We sell spraying equipment to small growers and contract sprayers through a dealer catalogue. They ask for a folding crop-spraying quadcopter for plots that are too small, steep or wet for a tractor.

1. We expect to sell 300 a year.
2. It carries 10 litres and sprays at least 4 litres a minute at 3 bar, through the ISO 10625 size 015 tips that our dealers stock.
3. It flies on the pack we already sell: 44.4 V, 16 Ah, 81 x 160 x 234 mm (169 mm wide over its guide ribs), 4.4 kg, with a strap on top and a catch pocket in one broad face. Full power is rated at 6 kW.
4. With a full tank it hovers for at least 9 minutes and keeps a fifth of the charge.
5. Ready to fly with an empty tank, it weighs no more than 20 kg.
6. With the rotors turning it stays within a 2.1 m square. One person folds it without tools into a load space of 1,650 x 650 x 650 mm.
7. Tank and battery are changed without tools, and the tank doesn't leak when it is lifted out.
8. One person can move it across a yard with the tank full, without carrying its whole weight.
9. The autopilot lands at up to 0.5 m/s. A full machine must take that on hard ground without a lasting bend. Tell us what 1 m/s does.
10. It works in its own spray and is hosed down afterwards: IP56.
11. It holds its height over the crop, senses obstacles and shows the pilot the view ahead.
12. Factory cost stays under 4,000 euros without the battery, and tooling under 60,000 euros.
13. Our trade is sheet metal and machining, with some plastics. We can't work carbon laminate and have nobody for hand lay-up.

## Design

## What a full tank asks of four rotors

I budget 16.7 kg with battery. My piece-by-piece estimate is 18.1 kg, so I size for the heavier figure: 28.1 kg full, 276 N, or 69 N a rotor in hover.

Propeller diameter sets the flight time. A 738 mm disc (0.428 m²) needs 560 W of ideal power at 69 N. At an estimated overall efficiency of 67.5 % that is about 830 W a rotor, or 75 A from the pack. At 6 kW, thrust rises with power to the two-thirds, to about 100 N a rotor.

## Layout

| Choice | Taken | Alternative | Why it loses |
|---|---|---|---|
| Propeller | 738 mm | 610 mm | Hover current rises to 91 A, and 80 % of the charge lasts 8.4 min |
| Arm fold | Sideways, about upright pins | Downward | Arms of 428 and 678 mm don't fit under an arm axis 341 mm above the floor |
| Tank | At the rotor centre | At the battery's place, 158 mm behind | 10 kg there makes 15.5 N m of trim, which changes as it sprays |
| Frame | Two 1.5 mm plates, 50 mm apart inside | One 3 mm plate | Same metal, but hundreds of times less stiff in bending |
| Arm tube | 40 x 0.8 mm | 30 x 1.1 mm | Same weight, 1.8 times the sag |

Rotors on a 1,090 mm square leave 352 mm between discs. The front arms fold back 124° and the rear ones inward 34°. The folded motors then lie one behind the other, with the propellers parked along the arms.

The tank has a deep well through the frame, centred 21 mm behind the rotor centre, and an upper part about 20 mm ahead of it. Each holds about half, so a full tank balances. The battery stands upright behind; pumps and electronics in the nose balance it.

## An arm that folds and still carries thrust

At full thrust the rear tube sees 100 N x 602 mm at the end of its clamp. With a section modulus of 947 mm³ that is 64 MPa, low for 7075-T6. At the 6 mm holes for the antenna leads it is 48 MPa, and about three times that at their edges, still under the alloy's fatigue strength of about 160 MPa. The rotor end rises 5.4 mm, so stiffness governs.

The hinge takes 68 N m. If the 8 mm pivot pin carried all of it between the block's ears, it would bend at about 300 MPa. Soft 304 stainless would yield, so the pin is hardened 420.

A captive wing screw draws the socket's tongue onto a pad and takes out the play. A ring pin through jaws and tongue backs it up. The same pin, moved to a second hole, holds a folded front arm; a folded rear arm snaps into a clip on the rail.

## Direct drive and loose blades

At an estimated 3,000 rpm in hover, 830 W x 0.9 gives 2.4 N m at the shaft. The motor is wound for 100 rpm a volt and gives 3.0 N m at 31 A and 4.6 N m at 48 A. Full power needs about 3.5 N m, so 6 kW is for climbs and gusts and can't be held. A reducer would add weight and a wet gearcase for torque that direct drive already has in hover.

Two 6900 bearings carry the shaft. Thrust goes through its end screw and the inner rings to a lip in the stator carrier.

Each blade weighs about 56 g, centred 171 mm from the axis, and pulls with 950 N in hover. It turns on a 10 mm post between nylon washers under a disc spring. A strap across both post tops shares the pull.

## From tank to tip

A 015 tip passes 0.59 l/min at 3 bar, so 4 l/min needs seven. I fit two under each rotor: eight tips, 4.7 l/min. One 3.5 l/min pump falls short; two suffice, one a side.

The tank's valves close by themselves when it is lifted. Each socket floats 1 mm on grommets to follow its spigot.

## Standing, landing and rolling

Bare tube skids give only millimetres, so for 0.5 m/s I take five times the weight, 1.4 kN. About two-thirds lands at the front: 455 N a leg, 121 mm behind the bend under its socket. A 20 x 1 tube (270 mm³) then works at 204 MPa there. The tails reach about 245 MPa at the saddles if the runners give no help. 6061-T6 yields near 275 MPa.

The wheels hang 12 mm clear, so the parked machine stands on its skids. They touch when the tail is lifted.

## Metal and plastics within the shop's reach

Without carbon, centre plates and arm tubes are thin 7075. The cost aim keeps moulds for pieces needed by the thousand and for the large shells; cases and guides are printed.

| Pieces | Material | Process | What it asks of the shape |
|---|---|---|---|
| Centre plates, deck, rails | 7075-T6 | Laser | Flat; in the centre plates, one of each pair of dowel holes is a slot |
| Arm tubes | 7075-T6 | Sawn, drilled | Holes at both ends from one jig |
| Hinge blocks, sockets, mounts, collars | 6061-T6 | Milled | Cutter radii in inside corners |
| Stator carriers, bells | 6061-T6 | Turned | Close seats cut in one chucking |
| Pivot pins, motor shafts | Stainless 420 | Turned, hardened, ground | Plain diameters |
| Cage, canopy brackets, hangers | 5052-H32 | Laser, bent | 1.2 mm sheet, bend radii of 1.2 mm or more |
| Skids | 6061-T6 | Bent soft, then aged | One 50 mm radius |
| Blades, mount covers | PA6-GF30 | Injection moulded | Cored roots, draft |
| Tank | HDPE | Rotationally moulded | Even wall, rounded edges |
| Canopy | ASA | Thermoformed | Drafted sides |
| Cases, pod, guides, clips | PA12 | Powder printed | No tool |
| Tank sockets | Acetal | Turned | Round |

I buy the stators, magnet rings, speed controllers, pumps, meters, valves, wheels, radars, camera, receiver and radio.

## Wires and hoses through a hinge

Power leads, throttle lead and hose pass through 14 mm bushes in each hinge. They lie coiled in the tube, which gives the 34 mm (front) or 10 mm (rear) that folding takes. A drain in each motor mount lets water out.

The battery feeds a board in a gasketed box, which fuses only its two small outlets. A short in a rotor lead, which bends at every fold, could therefore start a fire. Each of the four rotor outlets needs its own fuse, which blows before the lead burns. One that blows needlessly in flight brings the machine down, so it must hold well above the motor's 48 A peak, even when aged and hot in the closed box; its rating has to be worked out and tested. Pulling the battery's plug isolates the machine.

## Order of assembly and service

Blocks, posts and leg sockets go on the bottom plate, then tank sockets, meters, pumps and hoses, then the top plate. Rails, battery cage, skids and arms follow; each motor mount gets its cover and nozzles once leads and hose are through. The power box goes in through a window in the top plate; deck, canopy, tank and battery come last. For service, with the tank lifted out, four screws free the canopy and four more the deck, which uncovers the power box.

## Check against the brief

| Need | Verdict |
|---|---|
| 300 a year | Not shown: the processes suit it, but the shop's hours for 300 sets have to be worked out |
| 10 litres | To be tested by filling; inside sizes give little more than 10 |
| 4 l/min at 3 bar | To be tested; 4.7 on tip ratings, before losses in hoses and valves |
| Given pack, 6 kW | Pack: met, 169 mm over its ribs in a 170 mm cage, and 81 mm between guides 81.6 mm apart. 6 kW: met for short spells only. Moments of 195 A come close to the plug's 200 A and draw 8.7 kW, so the speed controllers must cap the current unless the buyer clears the pack for it. Question to the buyer: are short spells enough? If not, the motors must hold 3.5 N m instead of 3.0, and get heavier |
| 9 min hover | 10.2 min by calculation; to be tested |
| 20 kg | Likely but not shown: 18.1 kg by estimate, 8 % over my own budget and only 1.9 kg under the limit. The first machine has to be weighed, leads and all |
| 2.1 m square | Met, 1.83 m |
| Folded size | Met, about 1,460 x 560 x 546 mm in 1,650 x 650 x 650 mm |
| Folding, tank and battery without tools | Folding and battery: met, with ring pins, wing screws and a thumb catch. Tank: missed, since no catch holds it down, only its weight, and it could fly out in an upset or a bounce. It needs a catch to the frame that opens by hand; the load on it has to be worked out for a full tank |
| No leak from the lifted tank | To be tested |
| Moved by one person | Weight: met, about 125 N of 276 N to lift at the rear bends of the skids, with the arms open. Grip: open, since the front nozzles touch the ground at about 24° of tilt, with the hands only 0.4 m up. It needs a longer handle |
| 0.5 m/s landing | To be tested; little margin at the tails. At 1 m/s the skids take a set |
| IP56 | To be tested. Boxes have gaskets, but no seals under their lid screws yet. The motors are open and rely on varnished windings and sealed bearings, where the model still lists plain 6900 |
| Height, obstacles, view | Two radars and a camera with lamps fitted; to be tested |
| Cost and tooling | Not costed; parts, hours and moulds have to be added up against 4,000 and 60,000 euros before release |
| No carbon laminate or lay-up | Met |

## Open points

The model that follows doesn't have these yet:

- Tank catch: holds up release.
- Four rotor fuses: hold up release.
- Screw seals and sealed bearings: needed before the IP56 test.
- Longer handle for rolling: to be worked out before release.
- Stronger motors: only if the buyer wants 6 kW held; release waits for the answer.

design.py (build123d, millimetres) builds the pieces and their assembly, and ends with product, the parts list, where each made piece names the folder of its shop programs. Its other words: joins: how the copies of a body hold; cables: drawn only; order: each copy with the way it comes from, and how far; show: about six seconds of the product at work; bends: pressed aside as the other moves; carries: the load of its use; yearly: how many are made in a year; spec: the ratings, loads, sizes and flows of such a product; tools: tool points with their payload; balances: it walks, flies, swims or balances. Part 1 of 5:

FILE: design.py
"""Ten-litre folding crop-spraying quadcopter. The nose points to -x, and its left side is -y."""
import functools
import math

from build123d import *


# ---- Skeleton
ROTOR_PITCH = 1090  # between neighbouring rotor axes
ARM_Z = 341  # height of the arm axes
SPLAY = 35  # front arms from crosswise, rear arms from lengthwise
FRONT_REACH, REAR_REACH = 428, 678  # hinge to rotor axis
FRONT_FOLD, REAR_FOLD = 124, 34
HUB_ANGLES = (-46, 35, 31, -46)  # the parked propellers: front left, front right, rear left, rear right
BLADE_LEAD = 8  # the parked blades stand this far ahead of their hub

# ---- Screws
PITCH = {3: 0.5, 4: 0.7, 5: 0.8, 6: 1, 10: 1}
CLEAR = {3: 3.4, 4: 4.5, 5: 5.5, 6: 6.6}
TAPPING_PILOT, RIVET_HOLE = 2.3, 3.3
LEAD_IN, FOOT_THREAD = 0.5, 10  # screws in tapped metal are set with thread-locker
CLINCH = {3: (4.2, 6.3, 1.5), 4: (5.4, 7.9, 2)}  # self-clinching nuts: shank, body, height
DOWEL_D, DOWEL_L, DOWEL_SEAT, DOWEL_HOLE = 4, 8, 3.98, 4.1  # ISO 2338, pressed into the hinge blocks and standing through the plates
DOWEL_SLOT = 4.7  # each block's second dowel stands in a slot that points to the first

# ---- Arm hinge: X runs out along the arm from the pivot, Y toward the pivot's side
HINGE_W, HINGE_H, JAW_GAP = 46, 50, 36
PIVOT_Y, PIVOT_D, KNUCKLE_R = 18, 8, 7
PIVOT_HEAD_D, PIVOT_HEAD_H, PIVOT_END, CIRCLIP_T, CIRCLIP_GROOVE = 11, 2.5, 3, 0.8, (7.6, 0.9)  # DIN 471 8 x 0.8
LOCK_PIN, LOCK_PIN_HOLE = (-18, -18), 6.1
FOLD_PIN, TOOTH_REACH, TOOTH_TIP = (-10.3, 17), 11.2, 2.2  # in this hole the lock pin stands behind a tooth of the folded front arm
WING_X, WING_L, WING_ANGLE, LOCK_RING_TURN = -10.5, 16, 30, 60
WING_THREAD, WING_SHANK, WING_ROOM, WING_KEEPER = 6, 4.5, 6.2, 3  # the wing screw is captive behind a short thread in the tongue
TONGUE_L, TONGUE_Y, RIB_Y = 25, -13, (-9.5, -5.2)
RIB_PAD_X, RIB_PAD_H = -3.5, 21  # the wing screw draws the tongue onto this pad of the block's rib
HINGE_PLAY, SEAM = 0.1, 0.3
CABLE_BORE, CABLE_BUSH_D, CABLE_BUSH_L, CABLE_Y = 14, 16, 8, 2.5
JAW_X, WINDOW_X, WINDOW_R, BLOCK_WEB = -25.5, -30, 6.5, 3
BLOCK_PORT = (JAW_X, 3, 0)
EAR_BLEND, BLEND, RELIEF_R, RELIEF_Y = 2.2, 3.2, 7.5, 8  # inside corners
FRONT_BLOCK_L, REAR_BLOCK_L = 80, 52
FRONT_BLOCK_SCREWS, FRONT_BLOCK_DOWELS = [(-57, -14), (-73, -14), (-57, 14), (-73, 14)], [(-57, 0), (-73, 0)]
REAR_BLOCK_SCREWS, REAR_BLOCK_DOWELS = [(-35, -14), (-46, -14), (-35, 5), (-46, 17)], [(-46, -4), (-35, 17)]  # the last screw holds the rail's cleat too
SOCKET_D, SOCKET_L, SOCKET_CONE_L, SOCKET_CONE_D = 45, 76, 42, 69
TUBE_D, TUBE_WALL, TUBE_BORE, TUBE_START = 40, 0.8, 40.1, 9
EAR_X, EAR_Y, EAR_R, EAR_H = (48, 68), 26.5, 4.5, 12
SLIT, SLIT_SAW, SLIT_CENTRE, CROSS_SAW = 1.5, 50, (46, 43), 100
KEY_X, KEY_L, KEY_HOLE, CROSS_HOLE = 16, 8, 4.1, 3.1  # two set screws clock the tube in its socket, and a close-fitting bolt the mount on the tube
BUSH_D, BUSH_L = 10, 10

# ---- Motor mount: origin on the rotor axis at the height of the arm axis, X out along the arm
MOUNT_D, MOUNT_BOTTOM, MOUNT_TOP, MOUNT_DECK, MOUNT_ROOM = 91, -9, 10, 3, 85
NECK_X, MOUNT_END, TUBE_END, CROSS_BOLT_X = -47, -90, -50, -85
MOUNT_SLEEVE_D, MOUNT_GROOVES, GROOVE_W, GROOVE_D = 44.8, (-60, -74), 8, 43.5
COVER_SCREW_R, COVER_BOSS_R, COVER_THREAD = 40, 4.5, 8
FOOT_CIRCLE, PILOT_D, PILOT_H, FOOT_BORE = 38, 26, 1.5, 19
PILOT_RECESS = PILOT_H + 0.3  # deeper than the pilot, so that the stator carrier seats on its flange alone
PHASE_SLOT, PHASE_SLOT_X, MOUNT_PORT_D, MOUNT_PORT_Z = (17, 6), 29, 14, -1
ARM_DRAIN_D, ARM_DRAIN_Z, COVER_DRAIN_D, COVER_DRAIN_R = 4, -17.5, 2.4, 14  # rain and wash water run out of the arm tube and out of the cover's boss
COVER_H, COVER_FOOT_D, COVER_WALL = 13.5, 80, 2.5
BOSS_D, BOSS_FOOT_D, BOSS_H, STEM_D, STEM_FOOT_D, STEM_H = 40, 37, 16.5, 23.5, 22, 45
DROP_D, DROP_BORE, DROP_L, DROP_THREAD = 15, 9, 85, 10

# ---- Motor: heights above the mount's top face
BELL_D, BELL_BOTTOM, BELL_TOP, BELL_BORE = 89, 1, 37, 87
CARRIER_D, CARRIER_FLANGE_D, CARRIER_FLANGE_H, CARRIER_H = 30, 46, 7, 28
STATOR_D, STATOR_H, STATOR_Z, TEETH, TOOTH_W, MAGNETS = 80, 22, 8, 36, 2.2, 42
RING_Z, RING_H, AIR_GAP = 7, 24, 0.3
SHAFT_D, SHAFT_SEAT_D, SHAFT_HEAD_D, SHAFT_HEAD_H, SHAFT_PRESS, BEARING_PRESS = 10, 13, 16, 2, 0.04, 0.018  # the seat is N7, and takes retaining compound
MOTOR_BEARING = (10, 13.8, 22, 6)  # 6900: bore, inner ring, outside, width
UPPER_BEARING_Z = 20.5

# ---- Propeller: heights above the bell
HUB_CIRCLE, HUB_BASE, HUB_PAD, HUB_PAD_X, HUB_W, HUB_LOBE_R = 38, 4, 10, 20, 20, 6
BLADE_PIVOT, POST_D, STOP_X, STOP_D, STOP_H = 42, 9.97, 24.5, 6, 23
BLADE_WASHER, BLADE_SHIM, BLADE_BUSH = (10.5, 20, 2), (10.1, 16, 0.5), (10, 12)
BLADE_SPRING, SPRING_T, SPRING_FREE = (10.2, 20, 0.8), 0.5, 1.15  # DIN 2093 C 20: bore, outside and fitted height, at which it presses with 225 N
ROOT_H, ROOT_R, ROOT_NOSE, ROOT_NOSE_R = 8, 13, 20, 12
ROOT_WALL, ROOT_CORE, ROOT_DRAFT = 2.7, 3.5, 2  # the root is cored from below
STRAP_T, STRAP_W, STRAP_BOSS_H, STRAP_SINK, STRAP_SINK_D = 3, 16, 9, 4, 8
HUB_PILOT, POST_THREAD, STRAP_SEAT, STRAP_SEAT_D = SHAFT_HEAD_D + 0.05, 10, 2, 10  # the posts stand in the strap, which shares the blades' pull
# span from the pivot, leading edge (y, z), trailing edge (y, z), thickness, camber
BLADE_ROWS = [(12, -16, 0, 14, -0.6, 4.2, 0), (30, -17, 0.6, 21, -3.5, 4.4, 1), (76, -17, 2, 39, -12.6, 4.4, 3),
              (86, -17, 2.2, 41, -13.6, 4.4, 3.2), (98, -17, 2.2, 40, -13.2, 4.3, 3.2), (327, -17, 3, 9, 0.6, 2, 0.9)]
TRAILING_LAND = 1
BLADE_FORWARD, BLADE_BACK = 108, 124  # a blade folds until it meets the hub's stop post

# ---- Nozzle: heights above the floor
VALVE_TOP, VALVE_CAP_Z, FORK_TOP, FORK_Z, FORK_ANGLE = 235, 188, 165, 135, 45
CAP_START, CAP_END, BRANCH_L = 24, 42, 36

# ---- Antennas
MAST_X, MAST_W, MAST_SEAT, MAST_WALL, MAST_EAR_Y, MAST_EAR_H, MAST_GAP, COAX_HOLE = 224, 22, 28, 2, 27.5, 5, 0.5, 6

# ---- Centre frame
PLATE_T, RAIL_T, SHEET_T, BEND_R = 1.5, 2, 1.2, 1.2
FLOOR_Z, ROOF_Z = ARM_Z - HINGE_H / 2, ARM_Z + HINGE_H / 2  # the inner faces of the two plates
BELLY_Z, TOP_Z = FLOOR_Z - PLATE_T, ROOF_Z + PLATE_T
RAIL_Y, HORN_X = 121, 72
RAIL_OUT = RAIL_Y + RAIL_T
POST_X, POST_L, POST_W, POST_HOLE_X, POST_SCREW_Z = (10, 60), 22, 12, 5.5, 16
LEAD_HOLE, LEAD_Z = 8.5, 5
POST_Y = RAIL_Y - POST_W / 2
PLATE_TAIL = [(-20, RAIL_Y), (HORN_X, RAIL_Y), (HORN_X, RAIL_Y - POST_W), (-5, RAIL_Y - POST_W), (-46, 76)]
BOTTOM_OUTLINE = [(-338, 34), (-305, 117), (-243, 158), (-74, 158), (-58, 148), *PLATE_TAIL]
TOP_OUTLINE = [(-296, 105), (-240, 155), (-76, 155), (-60, 144), *PLATE_TAIL]
PLATE_EAR_X = (-50, -28)  # the plates reach this far along the front and rear blocks
TOP_WINDOWS = [(-184, 0, 156, 140), (-159, -116, 112, 44), (-159, 116, 112, 44)]  # x, y, length, width
PILLAR_AT = [(-280, 35), (-58, 24)]  # they keep the top plate from buckling under the arms' thrust
RAIL_OUTLINE = [(-52, BELLY_Z), (-52, 306), (72, 270), (130, 270), (130, 304), (192, 304), (192, TOP_Z), (88, TOP_Z), (88, 372), (-8, 372), (-8, BELLY_Z)]
RAIL_WINDOWS = [(35, 341, 22, 36), (92, 353, 26, 18), (92, 331, 26, 16), (101, 296, 17, 28)]
CLEAT_X, CLEAT_L, CLEAT_W, CLEAT_SCREW_X = -33, 22, 12, 4  # it ties the rail's tongue to the rear block
WINDOW_CORNER = 4

# ---- Battery cage
CAGE_FRONT, CAGE_REAR, CAGE_Y, CAGE_FLANGE_Y, CAGE_BOTTOM = 109, 215, 85, 100, 179
CAGE_LUG_X, CAGE_BOW_X, CAGE_BOW_R, CAGE_BOW_Z, CAGE_LUG_Z = 128, 178, 18, 304, 270
CAGE_RIVET_Y, CAGE_RIVET_Z = 94, (195, 275, 357)
CAGE_LIP_X, CAGE_LIP_Y, GUIDE_SCREWS = 99, 112, [(103, y) for y in (-CAGE_Y, 0, CAGE_Y)]
FIN_T, FIN_Z, FIN_GAP, GUIDE_BAR_H = 6, (315, 350), 1, 10  # two fins lead the tank's well down
CAGE_BOLTS = [(120, 357), (184, 315), (184, 357)]  # the first holds the front panel, the others the rear one
CAGE_ROWS, CAGE_WINDOW_H = (204, 245, 286), 33
SIDE_COLUMNS, SIDE_WINDOW_W = (128.5, 162, 195.5), 24
END_COLUMNS, END_WINDOW_W = (-54, 0, 54), 44
TRAY_Z, TRAY_Y, TRAY_LIP_Z, TRAY_RIVETS = 156.5, 84, 186, [(-60, 182), (60, 182)]
TRAY_SLOT, TRAY_SLOT_X, TRAY_SLOT_Z = (7, 2), (-36, -30, 30, 36), 171
LOOP_W, LOOP_OUT, LOOP_H, LOOP_Z, LOOP_RIVET_Y = 76, 13, 16, 345, 46
BATTERY_X, BATTERY_SIZE, BATTERY_CAP, MAT_T = 158.5, (81, 160, 234), (2, 15), 2
LEAD_SLOT, LEAD_Y, LEAD_SLOT_Z = (22, 10.4), 108, 331
PAD_CORNER = 2
GUIDE_W, GUIDE_H, GUIDE_Z, GUIDE_PLAY, GUIDE_RAMP, GUIDE_WALL = 70, 18, (225, 325), 0.3, (5, 11), 2  # they lead the battery in
CATCH_W, CATCH_T, CATCH_Z, CATCH_HOOK, CATCH_RAMP, CATCH_SCREW_Y, CATCH_OPEN = 30, 2, 356, 2.8, 8, 25, 8  # it hooks into the battery's back
POWER_X, POWER_Y, POWER_Z, POWER_SCREW_X = 159, LEAD_Y, 334, 10
SERVICE_Y, SERVICE_Z, SERVICE_X, SERVICE_SCREWS = 71, 352, 203, [(60, 335), (82, 335)]
REST_X, REST_L, REST_Y, REST_R, REST_WALL, REST_SCREW_X, REST_JAW, REST_LIP = 155, 42, 162, 20.3, 1.6, 12, 10, 3
REST_REACH, REST_SLOT, REST_SLOT_Y, REST_WEB_Z = 52, (19, 6.5), (9, 19), 7

# ---- Landing gear
SKID_D, SKID_WALL, SKID_R, TRACK, SKID_Z = 20, 1, 50, 438, 13
SKID_SLOPE = 0.29  # collars and tails stand on the floor together
LEG_ROOT, KNEE, HEEL_X, TAIL_X, SADDLE_Z, TAIL_BEND_X, TAIL_END_X = (-241, 113), (-331, 161), -261, 530, 296, 178, 73
LEG_SOCKET_X, LEG_SOCKET_W, LEG_SOCKET_H, LEG_POST_X, LEG_POST_L, LEG_POST_GAP = (-16, 24), 38, 24, -10, 12, 21
LEG_BORE, LEG_DEPTH, LEG_BOLT, LEG_SCREW_Y = 20.1, 26, 14, 14.5
SADDLE_X, SADDLE_SPAN, SADDLE_W, SADDLE_WALL, SADDLE_FOOT, SADDLE_GAP = (84, 120), 37, 12, 3, 5, 0.5
COLLAR_T, COLLAR_W, COLLAR_BOLT, COLLAR_EAR_H, COLLAR_SLIT, COLLAR_X, COLLAR_DOWN = 12, 36, 14, 10, 4, -203, 38
WHEEL_X, WHEEL_Z, WHEEL_D, WHEEL_W, WHEEL_HUB_W = -365, 62, 100, 26, 24
WHEEL_BEARING, CHEEK_T = (5, 8.5, 16, 5), 1.5  # 625
CHEEK_WINDOWS = [[(-318, 91), (-327, 51), (-291, 61)], [(-323, 46), (-325, 37), (-252, 16), (-286, 54)]]

# ---- Tank
TANK_WALL, TANK_R = 2.8, 7
TANK_FRONT, TANK_REAR, TANK_Y, SHOULDER_Z, TANK_TOP = -135, 88, 123, TOP_Z + 5, 495
TANK_SIDE = ((TANK_Y, 416), (100, 484))  # the leaning upper side, (y, z)
TANK_CORNER = ((TANK_FRONT, 86), (-83, TANK_Y))  # the cut front corners, (x, y)
WELL_FRONT, WELL_REAR, WELL_Y, WELL_Z, WELL_CORNER = -45, 87, 107, 161, ((-45, 75), (-4, 107))
FEET, FOOT_L, FOOT_Z, FOOT_R, FOOT_LEAN = [(-44, 55), (86, 80)], 15, 150, 6, 35  # two crosswise ribs: outer face and half length
RECESS, RECESS_DEPTH, RECESS_BEVEL = [(-83, 465), (-40, 468), (35, 468), (57, 450), (57, 434), (-69, 434)], 4, 50
HANDLE, HANDLE_W = [(-125, 480), (-113, 546), (1, 546), (12, 480)], 30
GRIP = [(-93, 526), (-80, 532), (-57, 526), (-34, 530), (-19, 527)]
NECK_AT, NECK_TILT, NECK_D, NECK_MOUTH, NECK_PITCH, NECK_THREAD = (52, 0, 516), 4, 60, 50, 3, 12
DRAIN_X, DRAIN_D, DRAIN_Z, DRAIN_HOLE, DRAIN_THREAD = 22, 20, 151, 14, 9
OUTLET, OUTLET_D = (-85, 97), 18
TANK_PAD, TANK_PADS = (32, 12, 5), [(40, POST_Y), (-56, 107)]
INLET_D, INLET_FLANGE_D, INLET_FLANGE_H, INLET_TOP, INLET_SCREW_R = 21, 40, 10, 364, 16.5
INLET_FLOAT, SPIGOT_WAY_D, EYELET_T = 1, 26, 0.5  # each socket rocks on two grommets, and follows the tank's spigot
SPIGOT_D, SPIGOT_WAIST_D, SPIGOT_Z, VALVE_THREAD, VALVE_BARB = 14, 13.2, 346, 14, 20
PUSH_PIN_D, PUSH_PIN_L, PUSH_PIN_TOP, POPPET_LIFT, POPPET_SPARE = 3, 16, 352, 4, 1  # the socket's pin lifts the valve's poppet
DIP_HOSE_D, DIP_FOOT_AT, DIP_FOOT_D, DIP_FOOT_H = 9, (-10, 48), 12, 25

# ---- Pumps and hoses
PUMP_X, PUMP_Y, PUMP_D, PUMP_TOP, PUMP_HEAD_H, PUMP_BOTTOM, PUMP_HEAD_Y = -155, 56, 76, BELLY_Z - 15, 44, 186, (20, 137)
PORT_X, PORT_Y, BUFFERS = 22, 118, [(x, y) for x in (-28, 28) for y in (60, 124)]
PIPE_D, PIPE_WALL, PIPE_R, PIPE_Z, PIPE_START_Z, PIPE_END_Z = 8, 1.5, 15, 219, 252, 318
CROSSOVER = [(-125, 100, 243), (-150, 104, 208)]  # the right pump's inlet is its front port, so its suction hose dives under the other
METER, METER_THREAD, PUMP_LEAD = (-207, 97), 14, (-95, 50, 247)

# ---- Canopy: facets given by points on them
CANOPY_WALL, CANOPY_R, SKIRT_Y, SKIRT_DRAFT, CANOPY_REAR = 1.5, 5, 163, 3, -24
CANOPY_SHOULDER, CANOPY_CREASE, CANOPY_EAVE, EAVE_BEVEL = (160, 374), (122, 413), (86, 482), 2
NOSE = [(-342, 0), (-342, 35), (-308, 120), (-244, SKIRT_Y)]
TAIL_FACET = [(-68, SKIRT_Y), (-10, 128)]
ROOF, BROW, RIDGE, CHEEK_POINT = (-137, 483), (-264, 444), (-302, 410), (-310, 112, 385)
NOTCH_Z, NOTCH_W, REAR_NOTCH_X, TANK_GAP, BAY_R = 371, HINGE_W + 3, -60, 1.5, 12
CANOPY_SCREW_X, CANOPY_SCREW_Z, BRACKET_SCREW_X, BRACKET_SCREW_Y = (-191, -111), 340, (-217, -173, -129, -85), 149

# ---- Camera, radars and electronics
POD_BACK, POD_W, POD_TILT, POD_FACE, POD_WALL, LAMP_Y, LAMP_D, LENS_D, CAMERA_L = -333, 102, 21, (-365, 269), 2, 34, 20, 15, 20
POD_SIDE = [(-371, 284), (-359, 254), (-348, 251), (POD_BACK, 257), (POD_BACK, 291), (-343, 296), (-360, 292)]
POD_NOSE_Y, POD_SWEEP, POD_SEAM, POD_SEAM_SIZE = 20, 12, 24, (0.8, 0.5)  # the face sweeps back on both sides of the lens
POD_SCREWS, POD_LEAD, POD_LEAD_HOLE = [(-17, 284), (17, 284)], (-329, 0, 309), 3.8
CAMERA_SCREWS, CAMERA_LEGS, CAMERA_BRACKET_T = [(-320, -27), (-320, 27)], (21, 34), 2.5
RADAR_X, RADAR_SIZE, RADAR_SCREW_Y = -234, (40, 134, 39), 50
HANGER_X, HANGER_W, HANGER_Z, HANGER_SCREW_X, ALTIMETER_SCREW_X = -197, 32, 200, (-184, -168), (-174, -136)
REGULATOR_X, REGULATOR_SCREW_X, REGULATOR_FOOT = BRACKET_SCREW_X[1], BRACKET_SCREW_X[::2], 2
LEVEL_AT, LEVEL_SIZE, LEVEL_SCREWS = (35, WELL_Y + 15.3, 207), (24, 30, 50), [(29, 131), (41, 131)]  # on the flat of the well's side
GROMMETS = [POD_LEAD[:2], (RADAR_X, 0), (-99, 0), (-157, 130), (-140, 128), (-52, 93)]  # one a lead
CLIP_AT, CLIP_SCREW_X, CLIP_WALL, PUMP_LEAD_D = (-140, -5), 10.5, 1.2, 5
GROMMET_D, MOUNT_GROMMET_D, GROMMET_BORE, GROMMET_LIP, GROMMET_PLAY = 10, 6, 4, 1.5, 0.2  # a lead's plug passes the hole before its split grommet goes in
GROMMET_HOLE = GROMMET_D + GROMMET_PLAY
GROMMET_FLANGE_D = 12.5  # its lip is pushed through the hole
SIGNAL_D, THROTTLE_D, ROTOR_LEAD_D, BATTERY_LEAD_D, ARM_HOSE_D = 3.5, 3, 4, 6.5, 6
BOARD_T = 1.6
PDB_X, PDB_SIZE, PDB_HOLES, POST_LIFT = -166, (84, 100), (72, 88), 12
XT_AT, AUX_Y, STUD_AT, BATTERY_VOLTS = (33, 24), 41, (14, 8.5), 44.4
XT_SPOTS = [*((end * XT_AT[0], side * XT_AT[1], 90 - 90 * end) for end in (-1, 1) for side in (-1, 1)), (0, -AUX_Y, -90), (0, AUX_Y, 90)]  # x, y, turn
XT_PIN, XT_PIN_HOLE, WIRE_HOLE, XT_SIZE = (-6.65, 3.6), 2.7, 4.5, (16, 16, 8.2)  # XT60 sockets and the battery's terminals
BOX_SIZE, BOX_R, BOX_WALL, BOX_FLOOR, BOX_BOSS, BOX_H, BOX_LID, BOX_SKIRT = (110, 126), 6, 3, 2, 3, 17.6, 2.5, (2, 4)  # the power board's sealed box
GASKET_T, GASKET_GAP, SEAL_H, SEAL_W, BATTERY_SEAL_W = 2, 1.4, 13, 17, 27  # the foam gaskets are squeezed by 30 %
FC_PORT_Y, FC_SEAL = (4, 11), (30, 7)
VENT_D, VENT_PATCH_D, VENT_PATCH_T = 5, 10, 0.3  # the barometer breathes through a watertight membrane on the controller's lid
DECK_X, DECK_SIZE, DECK_HOLES = -212, (136, 184), (122, 164)
DECK_SLOTS = [(-238, 0, 14, 120), (-154, 0, 14, 120)]
FC_X, FC_BOARD, FC_HOLES, FC_WALL, FC_TRAY_H, FC_LID_H, FC_PAD = -196, (56, 46), (48, 38), 2, 8, 10, (40, 14, 3)

UP, DOWN = (Align.CENTER, Align.CENTER, Align.MIN), (Align.CENTER, Align.CENTER, Align.MAX)
SIDES = (-1, 1)
MOTOR_Z = ARM_Z + MOUNT_TOP
COVER_TOP = ARM_Z + MOUNT_BOTTOM
BOSS_FLOOR = -COVER_H - BOSS_H + COVER_WALL
BLADE_Z = HUB_PAD + BLADE_WASHER[2] + ROOT_H / 2
SHIM_Z = BLADE_Z + ROOT_H / 2 + BLADE_WASHER[2]
STRAP_Z = SHIM_Z + BLADE_SHIM[2] + BLADE_SPRING[2]
POST_H = STRAP_Z + STRAP_SEAT
INLET_Z = BELLY_Z - GROMMET_LIP
BATTERY_Z = TRAY_Z + SHEET_T + MAT_T
BOX_Z, DECK_Z = FLOOR_Z + POST_LIFT, TOP_Z + POST_LIFT
PDB_Z, LID_Z = BOX_Z + BOX_FLOOR + BOX_BOSS, BOX_Z + BOX_H + GASKET_GAP
XT_Z = PDB_Z + BOARD_T + XT_SIZE[2] / 2  # every lead leaves the power board at this height
FC_Z = DECK_Z + SHEET_T + FC_PAD[2]


# ---- Geometry that several pieces use
def tan(degrees):
    return math.tan(math.radians(degrees))


def polar(r, degrees):
    return r * math.cos(math.radians(degrees)), r * math.sin(math.radians(degrees))


def square(r):
    """Four places on a circle, at 45 degrees to the axes."""
    return [polar(r, 45 + 90 * k) for k in range(4)]


def grid(size, x=0):
    return [(x + i * size[0] / 2, j * size[1] / 2) for i in SIDES for j in SIDES]


def both_sides(points):
    return [(x, side * y) for side in SIDES for x, y in points]


def mirrored(half):
    """A whole outline from its half at positive second coordinate."""
    return [*half, *((x, -y) for x, y in reversed(half))]


def facing(point, way):
    """A place whose z axis points that way."""
    return Plane(point, z_dir=way).location


def spot(place, *point):
    return (place * Pos(*point)).position


def heading(place, *way):
    return spot(place, *way) - place.position


def outline(points, plane=Plane.XY, radius=0):
    clockwise = sum(a[0] * b[1] - b[0] * a[1] for a, b in zip(points, [*points[1:], points[0]])) < 0
    with BuildSketch(plane) as sketch:
        with BuildLine():
            Polyline(*(points[::-1] if clockwise else points), close=True)
        make_face()
        if radius:
            fillet(sketch.vertices(), radius)
    return sketch.sketch


def nearest(sketch, corners):
    return [min(sketch.vertices(), key=lambda v: (Vector(v) - Vector(*corner)).length) for corner in corners]


def tangent_point(r, point, side):
    """Where a line from point touches a circle about the origin."""
    return polar(r, math.degrees(math.atan2(point[1], point[0]) + side * math.acos(r / math.hypot(*point))))


def half_section(points, blends=(), radius=1):
    with BuildSketch(Plane.XZ) as section:
        add(outline(points))
        if blends:
            fillet(nearest(section.sketch_local, blends), radius)
    return section.sketch


def bent_section(points, plane, radius=BEND_R):
    """Sheet seen on edge: points lie on the middle of its thickness."""
    with BuildSketch(plane) as sketch:
        with BuildLine():
            FilletPolyline(*points, radius=radius + SHEET_T / 2)
        trace(line_width=SHEET_T)
    return sketch.sketch


def bore(point, way, d, depth):
    """A plain hole, cut into the part that is being built."""
    with Locations(facing(point, way)):
        Cylinder(d / 2, depth, align=UP, mode=Mode.SUBTRACT)


def pilot_depth(m, depth):
    return depth + 3 * PITCH[m]


def tapped(point, way, m, depth):
    """A blind tapped hole, with its tap drill's point."""
    r, end = (m - PITCH[m]) / 2, pilot_depth(m, depth)
    section = half_section([(0, 0), (m / 2, 0), (m / 2, depth), (r, depth), (r, end), (0, end + r / tan(70))])
    add(Solid.revolve(section.face(), 360, Axis.Z).moved(facing(point, way)), mode=Mode.SUBTRACT)


def lead_in(point, way, d):
    with Locations(facing(point, way)):
        Cone(d / 2 + LEAD_IN, d / 2, LEAD_IN, align=UP, mode=Mode.SUBTRACT)


def facet(a, b, c):
    """The plane through three corners, seen anticlockwise from outside."""
    a, b, c = Vector(a), Vector(b), Vector(c)
    return a, (b - a).cross(c - a).normalized()


def wall(a, b, z=0, draft=0):
    """An upright facet from a to b in plan, with the outside on its left."""
    out = Vector(a[1] - b[1], b[0] - a[0], 0).normalized()
    return Vector(*a, z), (out + Vector(0, 0, tan(draft))).normalized()


def slope_x(a, b):
    """A crosswise facet from a to b, given as (x, z), with the outside above."""
    return Vector(a[0], 0, a[1]), Vector(a[1] - b[1], 0, b[0] - a[0]).normalized()


def slope_y(a, b):
    """A lengthwise facet on the right side from a up to b, given as (y, z)."""
    return Vector(0, *a), Vector(0, b[1] - a[1], a[0] - b[0]).normalized()


def bevel(first, second, depth):
    """The facet that takes this much off the edge between two facets."""
    (p, n), (q, m) = first, second
    along, out = m - n * n.dot(m), (n + m).normalized()
    return p + along * ((q - p).dot(m) / along.dot(m)) - out * depth, out


def faceted(facets, inset):
    """The convex body inside these facets and their mirror images, made smaller by inset."""
    with BuildPart() as body:
        Box(1400, 1400, 1400)
        for point, out in facets:
            point, out = Vector(point), Vector(out)
            for side in SIDES if abs(out.Y) > 1e-6 else (1,):
                p, n = Vector(point.X, side * point.Y, point.Z), Vector(out.X, side * out.Y, out.Z)
                split(bisect_by=Plane(p - n * inset, z_dir=n), keep=Keep.BOTTOM)
    return body.part


def rounded(core, radius):
    with BuildPart() as body:
        add(core)
        offset(amount=radius, kind=Kind.ARC)
    return body.part


def bent_tube(points, d, thickness, radius):
    with BuildPart() as tube:
        with BuildLine() as path:
            FilletPolyline(*points, radius=radius)
        with BuildSketch(Plane(points[0], z_dir=Vector(points[1]) - Vector(points[0]))):
            Circle(d / 2)
            Circle(d / 2 - thickness, mode=Mode.SUBTRACT)
        sweep(path=path.wire())
    return tube.part


class Arm:
    """Where one arm lies. hand is 1 where the pivot is on the hinge's +Y side."""

    def __init__(self, number, front, side):
        self.number, self.front, self.side, self.hand = number, front, side, -side
        self.name = f"{'front' if front else 'rear'} {'left' if side < 0 else 'right'}"
        self.reach, self.fold = (FRONT_REACH, FRONT_FOLD) if front else (REAR_REACH, REAR_FOLD)
        self.bearing = side * (90 + SPLAY if front else SPLAY)
        x, y = (-1 if front else 1) * ROTOR_PITCH / 2, side * ROTOR_PITCH / 2
        self.mount = Pos(x, y, ARM_Z) * Rot(0, 0, self.bearing)
        self.hinge = self.mount * Pos(-self.reach, 0, 0)
        self.turned = self.hinge * Rot(0 if self.hand > 0 else 180, 0, 0)  # the right side takes the hinge upside down
        self.pivot = self.hinge * Pos(0, self.hand * PIVOT_Y, 0)
        self.motor = self.mount * Pos(0, 0, MOUNT_TOP)
        self.clockwise = x * y > 0
        self.hub = Pos(x, y, MOTOR_Z + BELL_TOP) * Rot(0, 0, HUB_ANGLES[number])
        self.posts = [self.hub * Rot(0, 0, turn) * Pos(BLADE_PIVOT, 0, 0) for turn in (0, 180)]
        self.blades = [post * Pos(0, 0, BLADE_Z) * Rot(0, 0, -BLADE_LEAD if self.clockwise else BLADE_LEAD) for post in self.posts]
        self.nozzle = Pos(x, y, 0) * Rot(0, 0, 0 if front else 180)
        self.branches = [self.nozzle * Pos(0, 0, FORK_Z) * Rot(180 + s * FORK_ANGLE, 0, 0) for s in SIDES]
        self.block_screws, self.block_dowels = ([tuple(spot(self.turned, *p, 0))[:2] for p in places] for places in
                                                ((FRONT_BLOCK_SCREWS, FRONT_BLOCK_DOWELS) if front else (REAR_BLOCK_SCREWS, REAR_BLOCK_DOWELS)))


ARMS = [Arm(0, True, -1), Arm(1, True, 1), Arm(2, False, -1), Arm(3, False, 1)]
FRONT_ARMS, REAR_ARMS = ARMS[:2], ARMS[2:]
BLOCK_HOLES, DOWEL_PAIRS = [p for arm in ARMS for p in arm.block_screws], [arm.block_dowels for arm in ARMS]
CLEAT_BOLTS, CLEAT_Y, CLEAT_Z = [arm.block_screws[-1] for arm in REAR_ARMS], RAIL_Y - CLEAT_W / 2, BELLY_Z - CLEAT_W / 2
TONGUE_SCREW = (CLEAT_X + CLEAT_SCREW_X, CLEAT_Z)
POST_END_HOLES = both_sides([(POST_X[0] - POST_HOLE_X, POST_Y), (POST_X[1] + POST_HOLE_X, POST_Y)])
PLATE_HOLES = [*BLOCK_HOLES, *POST_END_HOLES]
RAIL_SCREWS = [(x, ARM_Z + s * POST_SCREW_Z) for x in (POST_X[0] + POST_HOLE_X, POST_X[1] - POST_HOLE_X) for s in SIDES]
SADDLE_BOLTS = [(x, SADDLE_Z + s * SADDLE_SPAN / 2) for x in SADDLE_X for s in SIDES]
REST_SCREWS = [(REST_X + s * REST_SCREW_X, ARM_Z) for s in SIDES]
CATCH_SCREWS = [(s * CATCH_SCREW_Y, GUIDE_Z[1]) for s in SIDES]
INLET_SCREWS = both_sides([(OUTLET[0] + s * INLET_SCREW_R, OUTLET[1]) for s in SIDES])
BUFFER_PLACES = both_sides([(PUMP_X + x, y) for x, y in BUFFERS])
BRACKET_SCREWS = both_sides([(x, BRACKET_SCREW_Y) for x in BRACKET_SCREW_X])
CLIP_SCREW = (CLIP_AT[0] + CLIP_SCREW_X, CLIP_AT[1])
REGULATOR_SCREWS, PILLARS = [(x, BRACKET_SCREW_Y) for x in REGULATOR_SCREW_X], both_sides(PILLAR_AT)
SADDLE_Y = RAIL_OUT + SKID_D / 2
LEG_WAY = Vector(LEG_ROOT[0] - KNEE[0], LEG_ROOT[1] - TRACK / 2, FLOOR_Z - KNEE[1]).normalized()  # up the right leg
LEG_LEAN = math.degrees(math.acos(LEG_WAY.Z))
RUNNER = Pos(COLLAR_X, 0, SKID_Z) * Rot(0, SKID_SLOPE, 0)
HEEL_Z, TAIL_Z = (SKID_Z + (COLLAR_X - x) * tan(SKID_SLOPE) for x in (HEEL_X, TAIL_X))
SHIN_ANGLE = math.degrees(math.atan2(KNEE[1] - HEEL_Z, HEEL_X - KNEE[0]))
SHIN = Pos(KNEE[0], 0, KNEE[1]) * Rot(0, SHIN_ANGLE, 0) * Pos(COLLAR_DOWN, 0, 0)
COLLARS = [RUNNER * Rot(0, -90, 0), SHIN * Rot(0, 90, 0)]  # z along the tube, x toward the bolt
COLLAR_BOLTS = [spot(place, COLLAR_BOLT, 0, 0) for place in COLLARS]
NECK = Pos(*NECK_AT) * Rot(0, -NECK_TILT, 0)
NECK_SEAT = NECK * Pos(0, 0, -NECK_THREAD)
POD_AXIS = Pos(POD_FACE[0], 0, POD_FACE[1]) * Rot(0, -90 - POD_TILT, 0)  # z is the way the camera looks
CAMERA_BACK = spot(POD_AXIS, 0, 0, -CAMERA_L)
LAMPS = [POD_AXIS * Pos(0, s * POD_NOSE_Y, 0) * Rot(-s * POD_SWEEP, 0, 0) * Pos(0, s * (LAMP_Y - POD_NOSE_Y), 0) for s in SIDES]


def leg_foot(side):
    """On the bottom plate where a leg comes through, with x the way the leg leans."""
    return Pos(LEG_ROOT[0], side * LEG_ROOT[1], FLOOR_Z) * Rot(0, 0, math.degrees(math.atan2(side * LEG_WAY.Y, LEG_WAY.X)))


def leg_axis(side):
    return leg_foot(side) * Rot(0, LEG_LEAN, 0)


def skirt(side, x, depth=0):
    """On the canopy's side at a screw, depth under its outer face, with z outward."""
    y = SKIRT_Y - (CANOPY_SCREW_Z - BELLY_Z) * tan(SKIRT_DRAFT)
    return facing((x, side * y, CANOPY_SCREW_Z), (0, side, tan(SKIRT_DRAFT))) * Pos(0, 0, -depth)


LEG_SCREWS, LEG_POST_SCREWS = ([tuple(spot(leg_foot(side), x, s * LEG_SCREW_Y, 0))[:2] for side in SIDES for s in SIDES] for x in (0, LEG_POST_X))


# ---- Canopy and tank
@functools.cache
def canopy_core():
    """The canopy's facets, less the radius of their edges; it runs on past the lower and rear rims."""
    inset, upper, roof = CANOPY_R, slope_y(CANOPY_CREASE, CANOPY_EAVE), slope_x(BROW, ROOF)
    cheek = facet((RIDGE[0], 0, RIDGE[1]), (BROW[0], 100, BROW[1]), CHEEK_POINT)
    sides = [wall((0, SKIRT_Y), (1, SKIRT_Y), BELLY_Z, SKIRT_DRAFT), slope_y(CANOPY_SHOULDER, CANOPY_CREASE)]
    ends = [wall(NOSE[0], NOSE[1], BELLY_Z, SKIRT_DRAFT), wall(NOSE[1], NOSE[2], BELLY_Z, SKIRT_DRAFT),
            wall(NOSE[2], NOSE[3], BELLY_Z, 2 * SKIRT_DRAFT), wall(*TAIL_FACET, BELLY_Z, SKIRT_DRAFT),
            roof, slope_x(RIDGE, BROW), cheek,
            wall((0, 1), (0, 0), BELLY_Z, SKIRT_DRAFT), slope_x((ROOF[0] + 10, ROOF[1] + 6), (0, CANOPY_CREASE[1] + 10)),
            ((0, 0, BELLY_Z - 20), (0, 0, -1))]
    with BuildPart() as core:
        add(faceted([*sides, *ends], inset))
        add(faceted([upper, *(bevel(upper, top, EAVE_BEVEL) for top in (roof, cheek)), ((0, 0, CANOPY_CREASE[1] - 20), (0, 0, -1)), *ends], inset))
        add(faceted([sides[0], ((0, 0, 600), (0, 0, 1)), *ends], inset), mode=Mode.INTERSECT)
    return core.part


def tank_bay():
    """The opening in the canopy that the tank drops through, in plan."""
    (x0, y0), (x1, y1) = TANK_CORNER
    half = [(x0 - TANK_GAP, y0 + TANK_GAP / 2), (x1 - TANK_GAP / 2, y1 + TANK_GAP), (40, y1 + TANK_GAP)]
    return outline(mirrored(half), Plane.XY.offset(BELLY_Z), BAY_R)


def canopy_notches():
    """Over the four hinge blocks, in plan."""
    with BuildSketch(Plane.XY.offset(NOTCH_Z)) as notches:
        with Locations(*[Pos(0, 0, -ARM_Z) * arm.hinge * Pos(-60, 0, 0) for arm in FRONT_ARMS]):
            Rectangle(40, NOTCH_W)
        with Locations((REAR_NOTCH_X, 0)):
            Rectangle(60, 2 * SKIRT_Y + 10, align=(Align.MIN, Align.CENTER))
    return notches.sketch


@functools.cache
def make_canopy():
    with BuildPart() as canopy:
        add(rounded(canopy_core(), CANOPY_R))
        add(rounded(canopy_core(), CANOPY_R - CANOPY_WALL), mode=Mode.SUBTRACT)
        split(bisect_by=Plane.XY.offset(BELLY_Z), keep=Keep.TOP)
        split(bisect_by=Plane.YZ.offset(CANOPY_REAR), keep=Keep.BOTTOM)
        extrude(tank_bay(), 200, mode=Mode.SUBTRACT)
        extrude(canopy_notches(), BELLY_Z - NOTCH_Z, mode=Mode.SUBTRACT)
        with Locations(*[skirt(side, x) for side in SIDES for x in CANOPY_SCREW_X]):
            Cylinder(CLEAR[4] / 2, 10, mode=Mode.SUBTRACT)
    return canopy.part


def tank_handle(inset):
    with BuildPart() as handle:
        with BuildSketch(Plane.XZ) as side:
            add(outline(HANDLE, radius=6))
            with BuildLine():
                Spline(*GRIP)
                Polyline(GRIP[-1], (GRIP[-1][0], 470), (GRIP[0][0], 470), GRIP[0])
            make_face(mode=Mode.SUBTRACT)
            fillet(nearest(side.sketch_local, (GRIP[0], GRIP[-1])), 4)
            if inset:
                offset(amount=-inset)
        extrude(amount=HANDLE_W / 2 - inset, both=True)
        fillet([e for e in handle.edges() if abs(e.center().Y) > 1 and e.center().Z > 490], 4.5 - inset)
    return handle.part


@functools.cache
def tank_body(inset):
    """The tank's outside, or with inset the room inside it."""
    side = slope_y(*TANK_SIDE)
    upper = [((0, 0, SHOULDER_Z), (0, 0, -1)), ((0, 0, TANK_TOP), (0, 0, 1)), ((TANK_FRONT, 0, 0), (-1, 0, 0)), ((TANK_REAR, 0, 0), (1, 0, 0)),
             ((0, TANK_Y, 0), (0, 1, 0)), side, slope_y(TANK_SIDE[1], (36, TANK_TOP)), wall(*TANK_CORNER),
             slope_x((46, TANK_TOP), (TANK_REAR, 463)), slope_x((TANK_FRONT, 487), (-30, TANK_TOP))]
    well = [((0, 0, WELL_Z), (0, 0, -1)), ((0, 0, SHOULDER_Z + 30), (0, 0, 1)), ((WELL_FRONT, 0, 0), (-1, 0, 0)), ((WELL_REAR, 0, 0), (1, 0, 0)),
            ((0, WELL_Y, 0), (0, 1, 0)), wall(*WELL_CORNER)]
    floor = Plane(side[0] - side[1] * (RECESS_DEPTH + inset), x_dir=(-1, 0, 0), z_dir=side[1])
    with BuildPart() as recess:  # the sunk panel on the leaning side, with bevelled walls
        with BuildSketch(floor):
            add(outline([(-x, (z - floor.origin.Z - inset * floor.z_dir.Z) / floor.y_dir.Z) for x, z in RECESS]))
            offset(amount=inset * tan(RECESS_BEVEL / 2) - RECESS_DEPTH / 2, kind=Kind.INTERSECTION)
        extrude(amount=RECESS_DEPTH + 1, taper=RECESS_BEVEL - 90)
        mirror(about=Plane.XZ)
    feet = [[((0, 0, FOOT_Z), (0, 0, -1)), ((0, 0, WELL_Z + 14), (0, 0, 1)), ((x, 0, 0), (end, 0, 0)), wall((0, y), (1, y), FOOT_Z, -FOOT_LEAN),
             wall((x - end * FOOT_L, end), (x - end * FOOT_L, 2 * end), FOOT_Z, -FOOT_LEAN)] for end, (x, y) in zip(SIDES, FEET)]
    with BuildPart() as body:
        add(rounded(faceted(upper, TANK_R), TANK_R - inset))
        add(rounded(faceted(well, TANK_R), TANK_R - inset))
        add(recess.part, mode=Mode.SUBTRACT)
        add([rounded(faceted(foot, FOOT_R), FOOT_R - inset) for foot in feet])
        add(tank_handle(inset))
        with Locations(NECK_SEAT * Pos(0, 0, -inset)):
            Cylinder(NECK_D / 2 - inset, 46, align=DOWN)
    return body.part


@functools.cache
def make_tank():
    with BuildPart() as tank:
        add(tank_body(0))
        add(tank_body(TANK_WALL), mode=Mode.SUBTRACT)
        bore(NECK_SEAT.position, heading(NECK, 0, 0, -1), NECK_MOUTH, 6)
        bore((DRAIN_X, 0, WELL_Z), (0, 0, 1), DRAIN_HOLE, 6)
        for x, y in both_sides([OUTLET]):
            bore((x, y, SHOULDER_Z), (0, 0, 1), OUTLET_D, 6)
    return tank.part


# ---- Propeller
def camber_point(row, u):
    """On a blade row's middle line, u of the chord behind the leading edge."""
    span, y0, z0, y1, z1, _, camber = row
    return Vector(span, y0 + u * (y1 - y0), z0 + u * (z1 - z0) + 4 * camber * u * (1 - u))


def aerofoil(row):
    thickness, steps = row[5], [(k / 6) ** 2 for k in range(7)]
    half = [Vector(0, 0, 1.3 * (thickness - TRAILING_LAND / 3) * math.sqrt(u) * (1 - u) + TRAILING_LAND / 2 * u) for u in steps]
    lower, upper = ([camber_point(row, u) + h * s for u, h in zip(steps, half)] for s in SIDES)
    skins = [Edge.make_spline(points, parameters=list(range(len(points)))) for points in (upper[::-1], lower)]
    return Wire([*skins, Edge.make_line(lower[-1], upper[-1])])

def root_outline(inset=0):
    flare, eye, nose = math.degrees(math.asin((ROOT_NOSE_R - ROOT_R) / ROOT_NOSE)), ROOT_R - inset, ROOT_NOSE_R - inset
    (x0, y0), (x1, y1) = polar(eye, 90 + flare), polar(nose, 90 + flare)
    with BuildSketch() as plan:
        Circle(eye)
        with Locations((ROOT_NOSE, 0)):
            Circle(nose)
        add(outline(mirrored([(x0, y0), (ROOT_NOSE + x1, y1)])))
    return plan.sketch


def root_core():
    """It leaves a rim, a ring round the bush, and a rib that runs out from the ring."""
    with BuildPart() as core:
        with BuildSketch(Plane.XY.offset(-ROOT_H / 2)) as plan:
            add(root_outline(ROOT_WALL))
            Circle(BLADE_BUSH[1] / 2 + ROOT_WALL, mode=Mode.SUBTRACT)
            Rectangle(2 * ROOT_NOSE, ROOT_WALL, align=(Align.MIN, Align.CENTER), mode=Mode.SUBTRACT)
            fillet([v for v in plan.sketch_local.vertices() if abs(abs(v.Y) - ROOT_WALL / 2) < 0.01], 1.5)
        extrude(amount=ROOT_CORE, taper=ROOT_DRAFT)
    return core.part


@functools.cache
def make_blade_cw():
    with BuildPart() as blade:
        add(Solid.make_loft([aerofoil(row) for row in BLADE_ROWS], ruled=True))
        extrude(root_outline(), ROOT_H / 2, both=True)
        add(root_core(), mode=Mode.SUBTRACT)
        Cylinder(BLADE_BUSH[1] / 2, 2 * ROOT_H, mode=Mode.SUBTRACT)
    return blade.part


def make_blade_ccw():
    with BuildPart() as blade:
        add(mirror(make_blade_cw(), about=Plane.XZ, mode=Mode.PRIVATE))
    return blade.part


def hub_outline():
    with BuildSketch() as plan:
        SlotCenterToCenter(2 * BLADE_PIVOT, HUB_W)
        RectangleRounded(*[2 * (square(HUB_CIRCLE / 2)[0][0] + HUB_LOBE_R)] * 2, HUB_LOBE_R)
        fillet([v for v in plan.vertices() if abs(abs(v.Y) - HUB_W / 2) < 0.01 and abs(v.X) < BLADE_PIVOT - 1], BLEND)
    return plan.sketch


def hub_slots():
    with BuildSketch() as slots:
        with Locations(*[(0, s * square(HUB_CIRCLE / 2)[0][1]) for s in SIDES]):
            SlotOverall(16, 5)
    return slots.sketch


def make_blade_hub():
    with BuildPart() as hub:
        extrude(hub_outline(), HUB_PAD)
        with Locations((0, 0, HUB_BASE)):
            Box(2 * HUB_PAD_X, 60, HUB_PAD, align=UP, mode=Mode.SUBTRACT)
        with Locations(*[(s * BLADE_PIVOT, 0) for s in SIDES]):
            Cylinder(POST_D / 2, POST_H, align=UP)
        with Locations(*[(s * STOP_X, 0) for s in SIDES]):
            Cylinder(STOP_D / 2, STOP_H, align=UP)
        with BuildSketch():
            Circle(HUB_PILOT / 2)  # pilots on the shaft's head
            with Locations(*square(HUB_CIRCLE / 2)):
                Circle(CLEAR[4] / 2)
            add(hub_slots())
        extrude(amount=HUB_BASE, mode=Mode.SUBTRACT)
        lead_in((0, 0, 0), (0, 0, 1), HUB_PILOT)
        for s in SIDES:
            tapped((s * BLADE_PIVOT, 0, POST_H), (0, 0, -1), 4, POST_THREAD)
    return hub.part


def make_blade_strap():
    with BuildPart() as strap:
        with BuildSketch():
            Rectangle(2 * BLADE_PIVOT, STRAP_W)
            Circle(4, mode=Mode.SUBTRACT)
            with Locations((-14, 0), (14, 0)):
                SlotOverall(15, 8, mode=Mode.SUBTRACT)
        extrude(amount=STRAP_T)
        with Locations(*[(s * BLADE_PIVOT, 0) for s in SIDES]):
            Cylinder(HUB_W / 2, STRAP_BOSS_H, align=UP)
        for s in SIDES:
            bore((s * BLADE_PIVOT, 0, 0), (0, 0, 1), CLEAR[4], STRAP_BOSS_H)
            bore((s * BLADE_PIVOT, 0, STRAP_BOSS_H), (0, 0, -1), STRAP_SINK_D, STRAP_SINK)
            bore((s * BLADE_PIVOT, 0, 0), (0, 0, 1), STRAP_SEAT_D, STRAP_SEAT)
    return strap.part


# ---- Motor
SHOULDER_SEAT_Z = UPPER_BEARING_Z + MOTOR_BEARING[3]
BELL_SEAT_Z = RING_Z + RING_H
BELL_OUTSIDE = [(BELL_D / 2, BELL_BOTTOM), (BELL_D / 2, BELL_TOP - LEAD_IN), (BELL_D / 2 - LEAD_IN, BELL_TOP)]
BELL_INSIDE = [(BELL_BORE / 2, BELL_SEAT_Z), (BELL_BORE / 2, BELL_BOTTOM + 0.3), (BELL_BORE / 2 + 0.3, BELL_BOTTOM)]
BELL_HOLE, BELL_RECESS, BELL_SKIN = SHAFT_SEAT_D - SHAFT_PRESS, (47, 85), 2


def make_bell():
    with BuildPart() as bell:
        revolve(half_section([*BELL_OUTSIDE, (0, BELL_TOP), (0, BELL_SEAT_Z), *BELL_INSIDE]), Axis.Z)
        with BuildSketch(Plane.XY.offset(BELL_SEAT_Z)):  # clears the winding
            Circle(BELL_RECESS[1] / 2)
            Circle(BELL_RECESS[0] / 2, mode=Mode.SUBTRACT)
        extrude(amount=BELL_TOP - BELL_SKIN - BELL_SEAT_Z, mode=Mode.SUBTRACT)
        bore((0, 0, BELL_TOP), (0, 0, -1), BELL_HOLE, BELL_TOP)
        lead_in((0, 0, BELL_TOP), (0, 0, -1), BELL_HOLE)
        for x, y in square(HUB_CIRCLE / 2):
            bore((x, y, BELL_TOP), (0, 0, -1), 4, BELL_TOP - BELL_SEAT_Z)
    return bell.part


BEARING_SEAT = MOTOR_BEARING[2] - BEARING_PRESS
CARRIER_OUTSIDE = [(PILOT_D / 2 - 0.025 - LEAD_IN, -PILOT_H), (PILOT_D / 2 - 0.025, LEAD_IN - PILOT_H), (PILOT_D / 2 - 0.025, 0), (CARRIER_FLANGE_D / 2, 0),
                   (CARRIER_FLANGE_D / 2, CARRIER_FLANGE_H), (16.5, CARRIER_FLANGE_H), (16.5, STATOR_Z), (CARRIER_D / 2 - 0.025, STATOR_Z),
                   (CARRIER_D / 2 - 0.025, CARRIER_H - LEAD_IN), (CARRIER_D / 2 - 0.025 - LEAD_IN, CARRIER_H)]
CARRIER_INSIDE = [(FOOT_BORE / 2, CARRIER_H), (FOOT_BORE / 2, SHOULDER_SEAT_Z), (BEARING_SEAT / 2, SHOULDER_SEAT_Z),
                  (BEARING_SEAT / 2, 0.3 - PILOT_H), (BEARING_SEAT / 2 + 0.3, -PILOT_H)]


def make_stator_carrier():
    with BuildPart() as carrier:
        revolve(half_section([*CARRIER_OUTSIDE, *CARRIER_INSIDE]), Axis.Z)
        for x, y in square(FOOT_CIRCLE / 2):
            bore((x, y, 0), (0, 0, 1), 4, CARRIER_FLANGE_H)
    return carrier.part


SPACER_Z = MOTOR_BEARING[3] - PILOT_H
SPACER_D, SPACER_BORE, SPACER_L = 21.8, 19, UPPER_BEARING_Z - SPACER_Z
SLEEVE_BORE = SHAFT_D + 0.1


def make_bearing_spacer():
    with BuildPart() as spacer:
        Cylinder(SPACER_D / 2, SPACER_L, align=UP)
        bore((0, 0, 0), (0, 0, 1), SPACER_BORE, SPACER_L)
    return spacer.part


def make_shaft_sleeve():
    with BuildPart() as sleeve:
        Cylinder(SHAFT_SEAT_D / 2, SPACER_L, align=UP)
        bore((0, 0, 0), (0, 0, 1), SLEEVE_BORE, SPACER_L)
    return sleeve.part


SHAFT_L = BELL_TOP + PILOT_H - 0.3  # ends inside the lower bearing, so that its screw clamps both inner rings and the sleeve


def headed_profile(d, length, head_d, head_h):
    """A pin that hangs from the underside of its head, from its tip up."""
    return [(d / 2 - LEAD_IN, -length), (d / 2, LEAD_IN - length), (d / 2, 0), (head_d / 2, 0), (head_d / 2, head_h - LEAD_IN), (head_d / 2 - LEAD_IN, head_h)]


SHAFT_STEP = SHOULDER_SEAT_Z - BELL_TOP  # stands on the upper bearing
SHAFT_PROFILE = [*headed_profile(SHAFT_D, SHAFT_L, SHAFT_HEAD_D, SHAFT_HEAD_H)[:2], (SHAFT_D / 2, SHAFT_STEP),
                 *headed_profile(SHAFT_SEAT_D, -SHAFT_STEP, SHAFT_HEAD_D, SHAFT_HEAD_H)]
PIN_PROFILE = headed_profile(PIVOT_D - 0.03, HINGE_H + PIVOT_END, PIVOT_HEAD_D, PIVOT_HEAD_H)
END_THREAD = 9


def headed_pin(profile):
    with BuildPart() as pin:
        revolve(half_section([(0, profile[0][1]), *profile, (0, profile[-1][1])], [profile[-4]], LEAD_IN), Axis.Z)
    return pin.part


def make_motor_shaft():
    with BuildPart() as shaft:
        add(headed_pin(SHAFT_PROFILE))
        tapped((0, 0, -SHAFT_L), (0, 0, 1), 4, END_THREAD)
    return shaft.part


def make_pivot_pin():
    """Solid where it carries the arm; the circlip's groove lies below the block."""
    with BuildPart() as pin:
        add(headed_pin(PIN_PROFILE))
        with BuildSketch(Plane.XY.offset(-HINGE_H)):
            Circle(PIVOT_D)
            Circle(CIRCLIP_GROOVE[0] / 2, mode=Mode.SUBTRACT)
        extrude(amount=-CIRCLIP_GROOVE[1], mode=Mode.SUBTRACT)
    return pin.part


def mount_outline():
    corner = (NECK_X + 2.5, SOCKET_D / 2)
    x, y = tangent_point(MOUNT_D / 2, corner, -1)
    with BuildSketch() as plan:
        with BuildLine():
            ThreePointArc((x, -y), (MOUNT_D / 2, 0), (x, y))
            Polyline(*mirrored([(x, y), corner, (NECK_X, corner[1])]))
        make_face()
        fillet(nearest(plan, both_sides([corner])), 6.5)
    return plan.sketch


def mount_room():
    with BuildSketch() as plan:
        Circle(MOUNT_ROOM / 2)
        with Locations(*square(COVER_SCREW_R)):
            Circle(COVER_BOSS_R, mode=Mode.SUBTRACT)
        fillet([v for v in plan.vertices() if abs(v.Y) > 1 and Vector(v).length > MOUNT_ROOM / 2 - 0.01], 4.2)
    return plan.sketch


def phase_slot():
    with BuildSketch() as slot:
        with Locations((PHASE_SLOT_X, 0)):
            SlotOverall(*PHASE_SLOT, rotation=90)
    return slot.sketch


@functools.cache
def make_motor_mount():
    with BuildPart() as mount:
        with BuildSketch(Plane.XY.offset(MOUNT_BOTTOM)):
            add(mount_outline())
        extrude(amount=MOUNT_TOP - MOUNT_BOTTOM)
        with Locations(facing((NECK_X, 0, 0), (-1, 0, 0))):
            Cylinder(MOUNT_SLEEVE_D / 2, NECK_X - MOUNT_END, align=UP)
        for x in MOUNT_GROOVES:
            with BuildSketch(Plane.YZ.offset(x - GROOVE_W / 2)):
                Circle(SOCKET_D)
                Circle(GROOVE_D / 2, mode=Mode.SUBTRACT)
            extrude(amount=GROOVE_W, mode=Mode.SUBTRACT)
        with BuildSketch(Plane.XY.offset(MOUNT_BOTTOM)):  # room for the motor controller
            add(mount_room())
        extrude(amount=MOUNT_TOP - MOUNT_BOTTOM - MOUNT_DECK, mode=Mode.SUBTRACT)
        bore((MOUNT_END, 0, 0), (1, 0, 0), TUBE_BORE, TUBE_END - MOUNT_END)
        lead_in((MOUNT_END, 0, 0), (1, 0, 0), TUBE_BORE)
        bore((TUBE_END, 0, MOUNT_PORT_Z), (1, 0, 0), MOUNT_PORT_D, 12)
        lead_in((TUBE_END, 0, MOUNT_PORT_Z), (1, 0, 0), MOUNT_PORT_D)
        bore((TUBE_END, 0, ARM_DRAIN_Z), (1, 0, 0), ARM_DRAIN_D, NECK_X - TUBE_END)
        bore((CROSS_BOLT_X, -SOCKET_D, 0), (0, 1, 0), CROSS_HOLE, 2 * SOCKET_D)
        bore((0, 0, MOUNT_TOP), (0, 0, -1), PILOT_D, PILOT_RECESS)
        with BuildSketch(Plane.XY.offset(MOUNT_TOP)):
            Circle(FOOT_BORE / 2)
            with Locations(*square(FOOT_CIRCLE / 2)):
                Circle(CLEAR[4] / 2)
            add(phase_slot())
        extrude(amount=-MOUNT_DECK, mode=Mode.SUBTRACT)
        for x, y in square(COVER_SCREW_R):
            tapped((x, y, MOUNT_BOTTOM), (0, 0, 1), 3, COVER_THREAD)
    return mount.part


COVER_OUTSIDE = [(MOUNT_D / 2, 0), (MOUNT_D / 2 - 0.1, -3), (COVER_FOOT_D / 2, -COVER_H), (BOSS_D / 2, -COVER_H), (BOSS_FOOT_D / 2, -COVER_H - BOSS_H),
                 (STEM_D / 2, -COVER_H - BOSS_H), (STEM_FOOT_D / 2, -COVER_H - BOSS_H - STEM_H)]
COVER_INSIDE = [(MOUNT_D / 2 - COVER_WALL, 0), (MOUNT_D / 2 - COVER_WALL - 0.1, -2.4), (COVER_FOOT_D / 2 - 1.5, COVER_WALL - COVER_H),
                (BOSS_D / 2 - COVER_WALL + 0.2, COVER_WALL - COVER_H), (BOSS_FOOT_D / 2 - COVER_WALL + 0.2, BOSS_FLOOR)]
COVER_SEAT, COVER_RECESS, DROP_SEAT = 3, 6.6, DROP_D + 0.1


def cover_outside():
    with BuildPart() as body:
        revolve(half_section([(0, 0), *COVER_OUTSIDE, (0, COVER_OUTSIDE[-1][1])], COVER_OUTSIDE[3::2]), Axis.Z)
        with Locations(*[(x, y, -COVER_SEAT) for x, y in square(COVER_SCREW_R)]):
            Cone(COVER_RECESS / 2 + 0.25, COVER_RECESS / 2, COVER_H - COVER_SEAT, align=DOWN, mode=Mode.SUBTRACT)
            Cylinder(CLEAR[3] / 2, COVER_SEAT, align=UP, mode=Mode.SUBTRACT)
        for s in SIDES:
            bore((0, s * COVER_DRAIN_R, BOSS_FLOOR), (0, 0, -1), COVER_DRAIN_D, COVER_WALL)
    return body.part


def cover_room():
    with BuildPart() as room:
        revolve(half_section([(0, 0), *COVER_INSIDE, (0, BOSS_FLOOR)], COVER_INSIDE[2:]), Axis.Z)
        with Locations(*square(COVER_SCREW_R)):
            Cone(COVER_RECESS / 2 + 2.2, COVER_RECESS / 2 + 1.9, COVER_H - 1, align=DOWN, mode=Mode.SUBTRACT)
        with Locations((0, 0, BOSS_FLOOR)):  # the stem is cored, and bored afterwards
            Cone(DROP_D / 2 - 0.8, DROP_D / 2 - 0.2, STEM_H + COVER_WALL, align=DOWN)
    return room.part


def make_mount_cover():
    with BuildPart() as cover:
        add(cover_outside())
        add(cover_room(), mode=Mode.SUBTRACT)
        bore((0, 0, 0), (0, 0, -1), DROP_SEAT, 100)
    return cover.part


def make_drop_tube():
    with BuildPart() as tube:
        Cylinder(DROP_D / 2, DROP_L, align=DOWN)
        bore((0, 0, 0), (0, 0, -1), DROP_BORE, DROP_L)
        bore((0, 0, 0), (0, 0, -1), 10, DROP_THREAD)  # M10 x 1 for the hose fitting
    return tube.part


# ---- Arms
def tube_length(reach):
    return reach - TUBE_START + TUBE_END
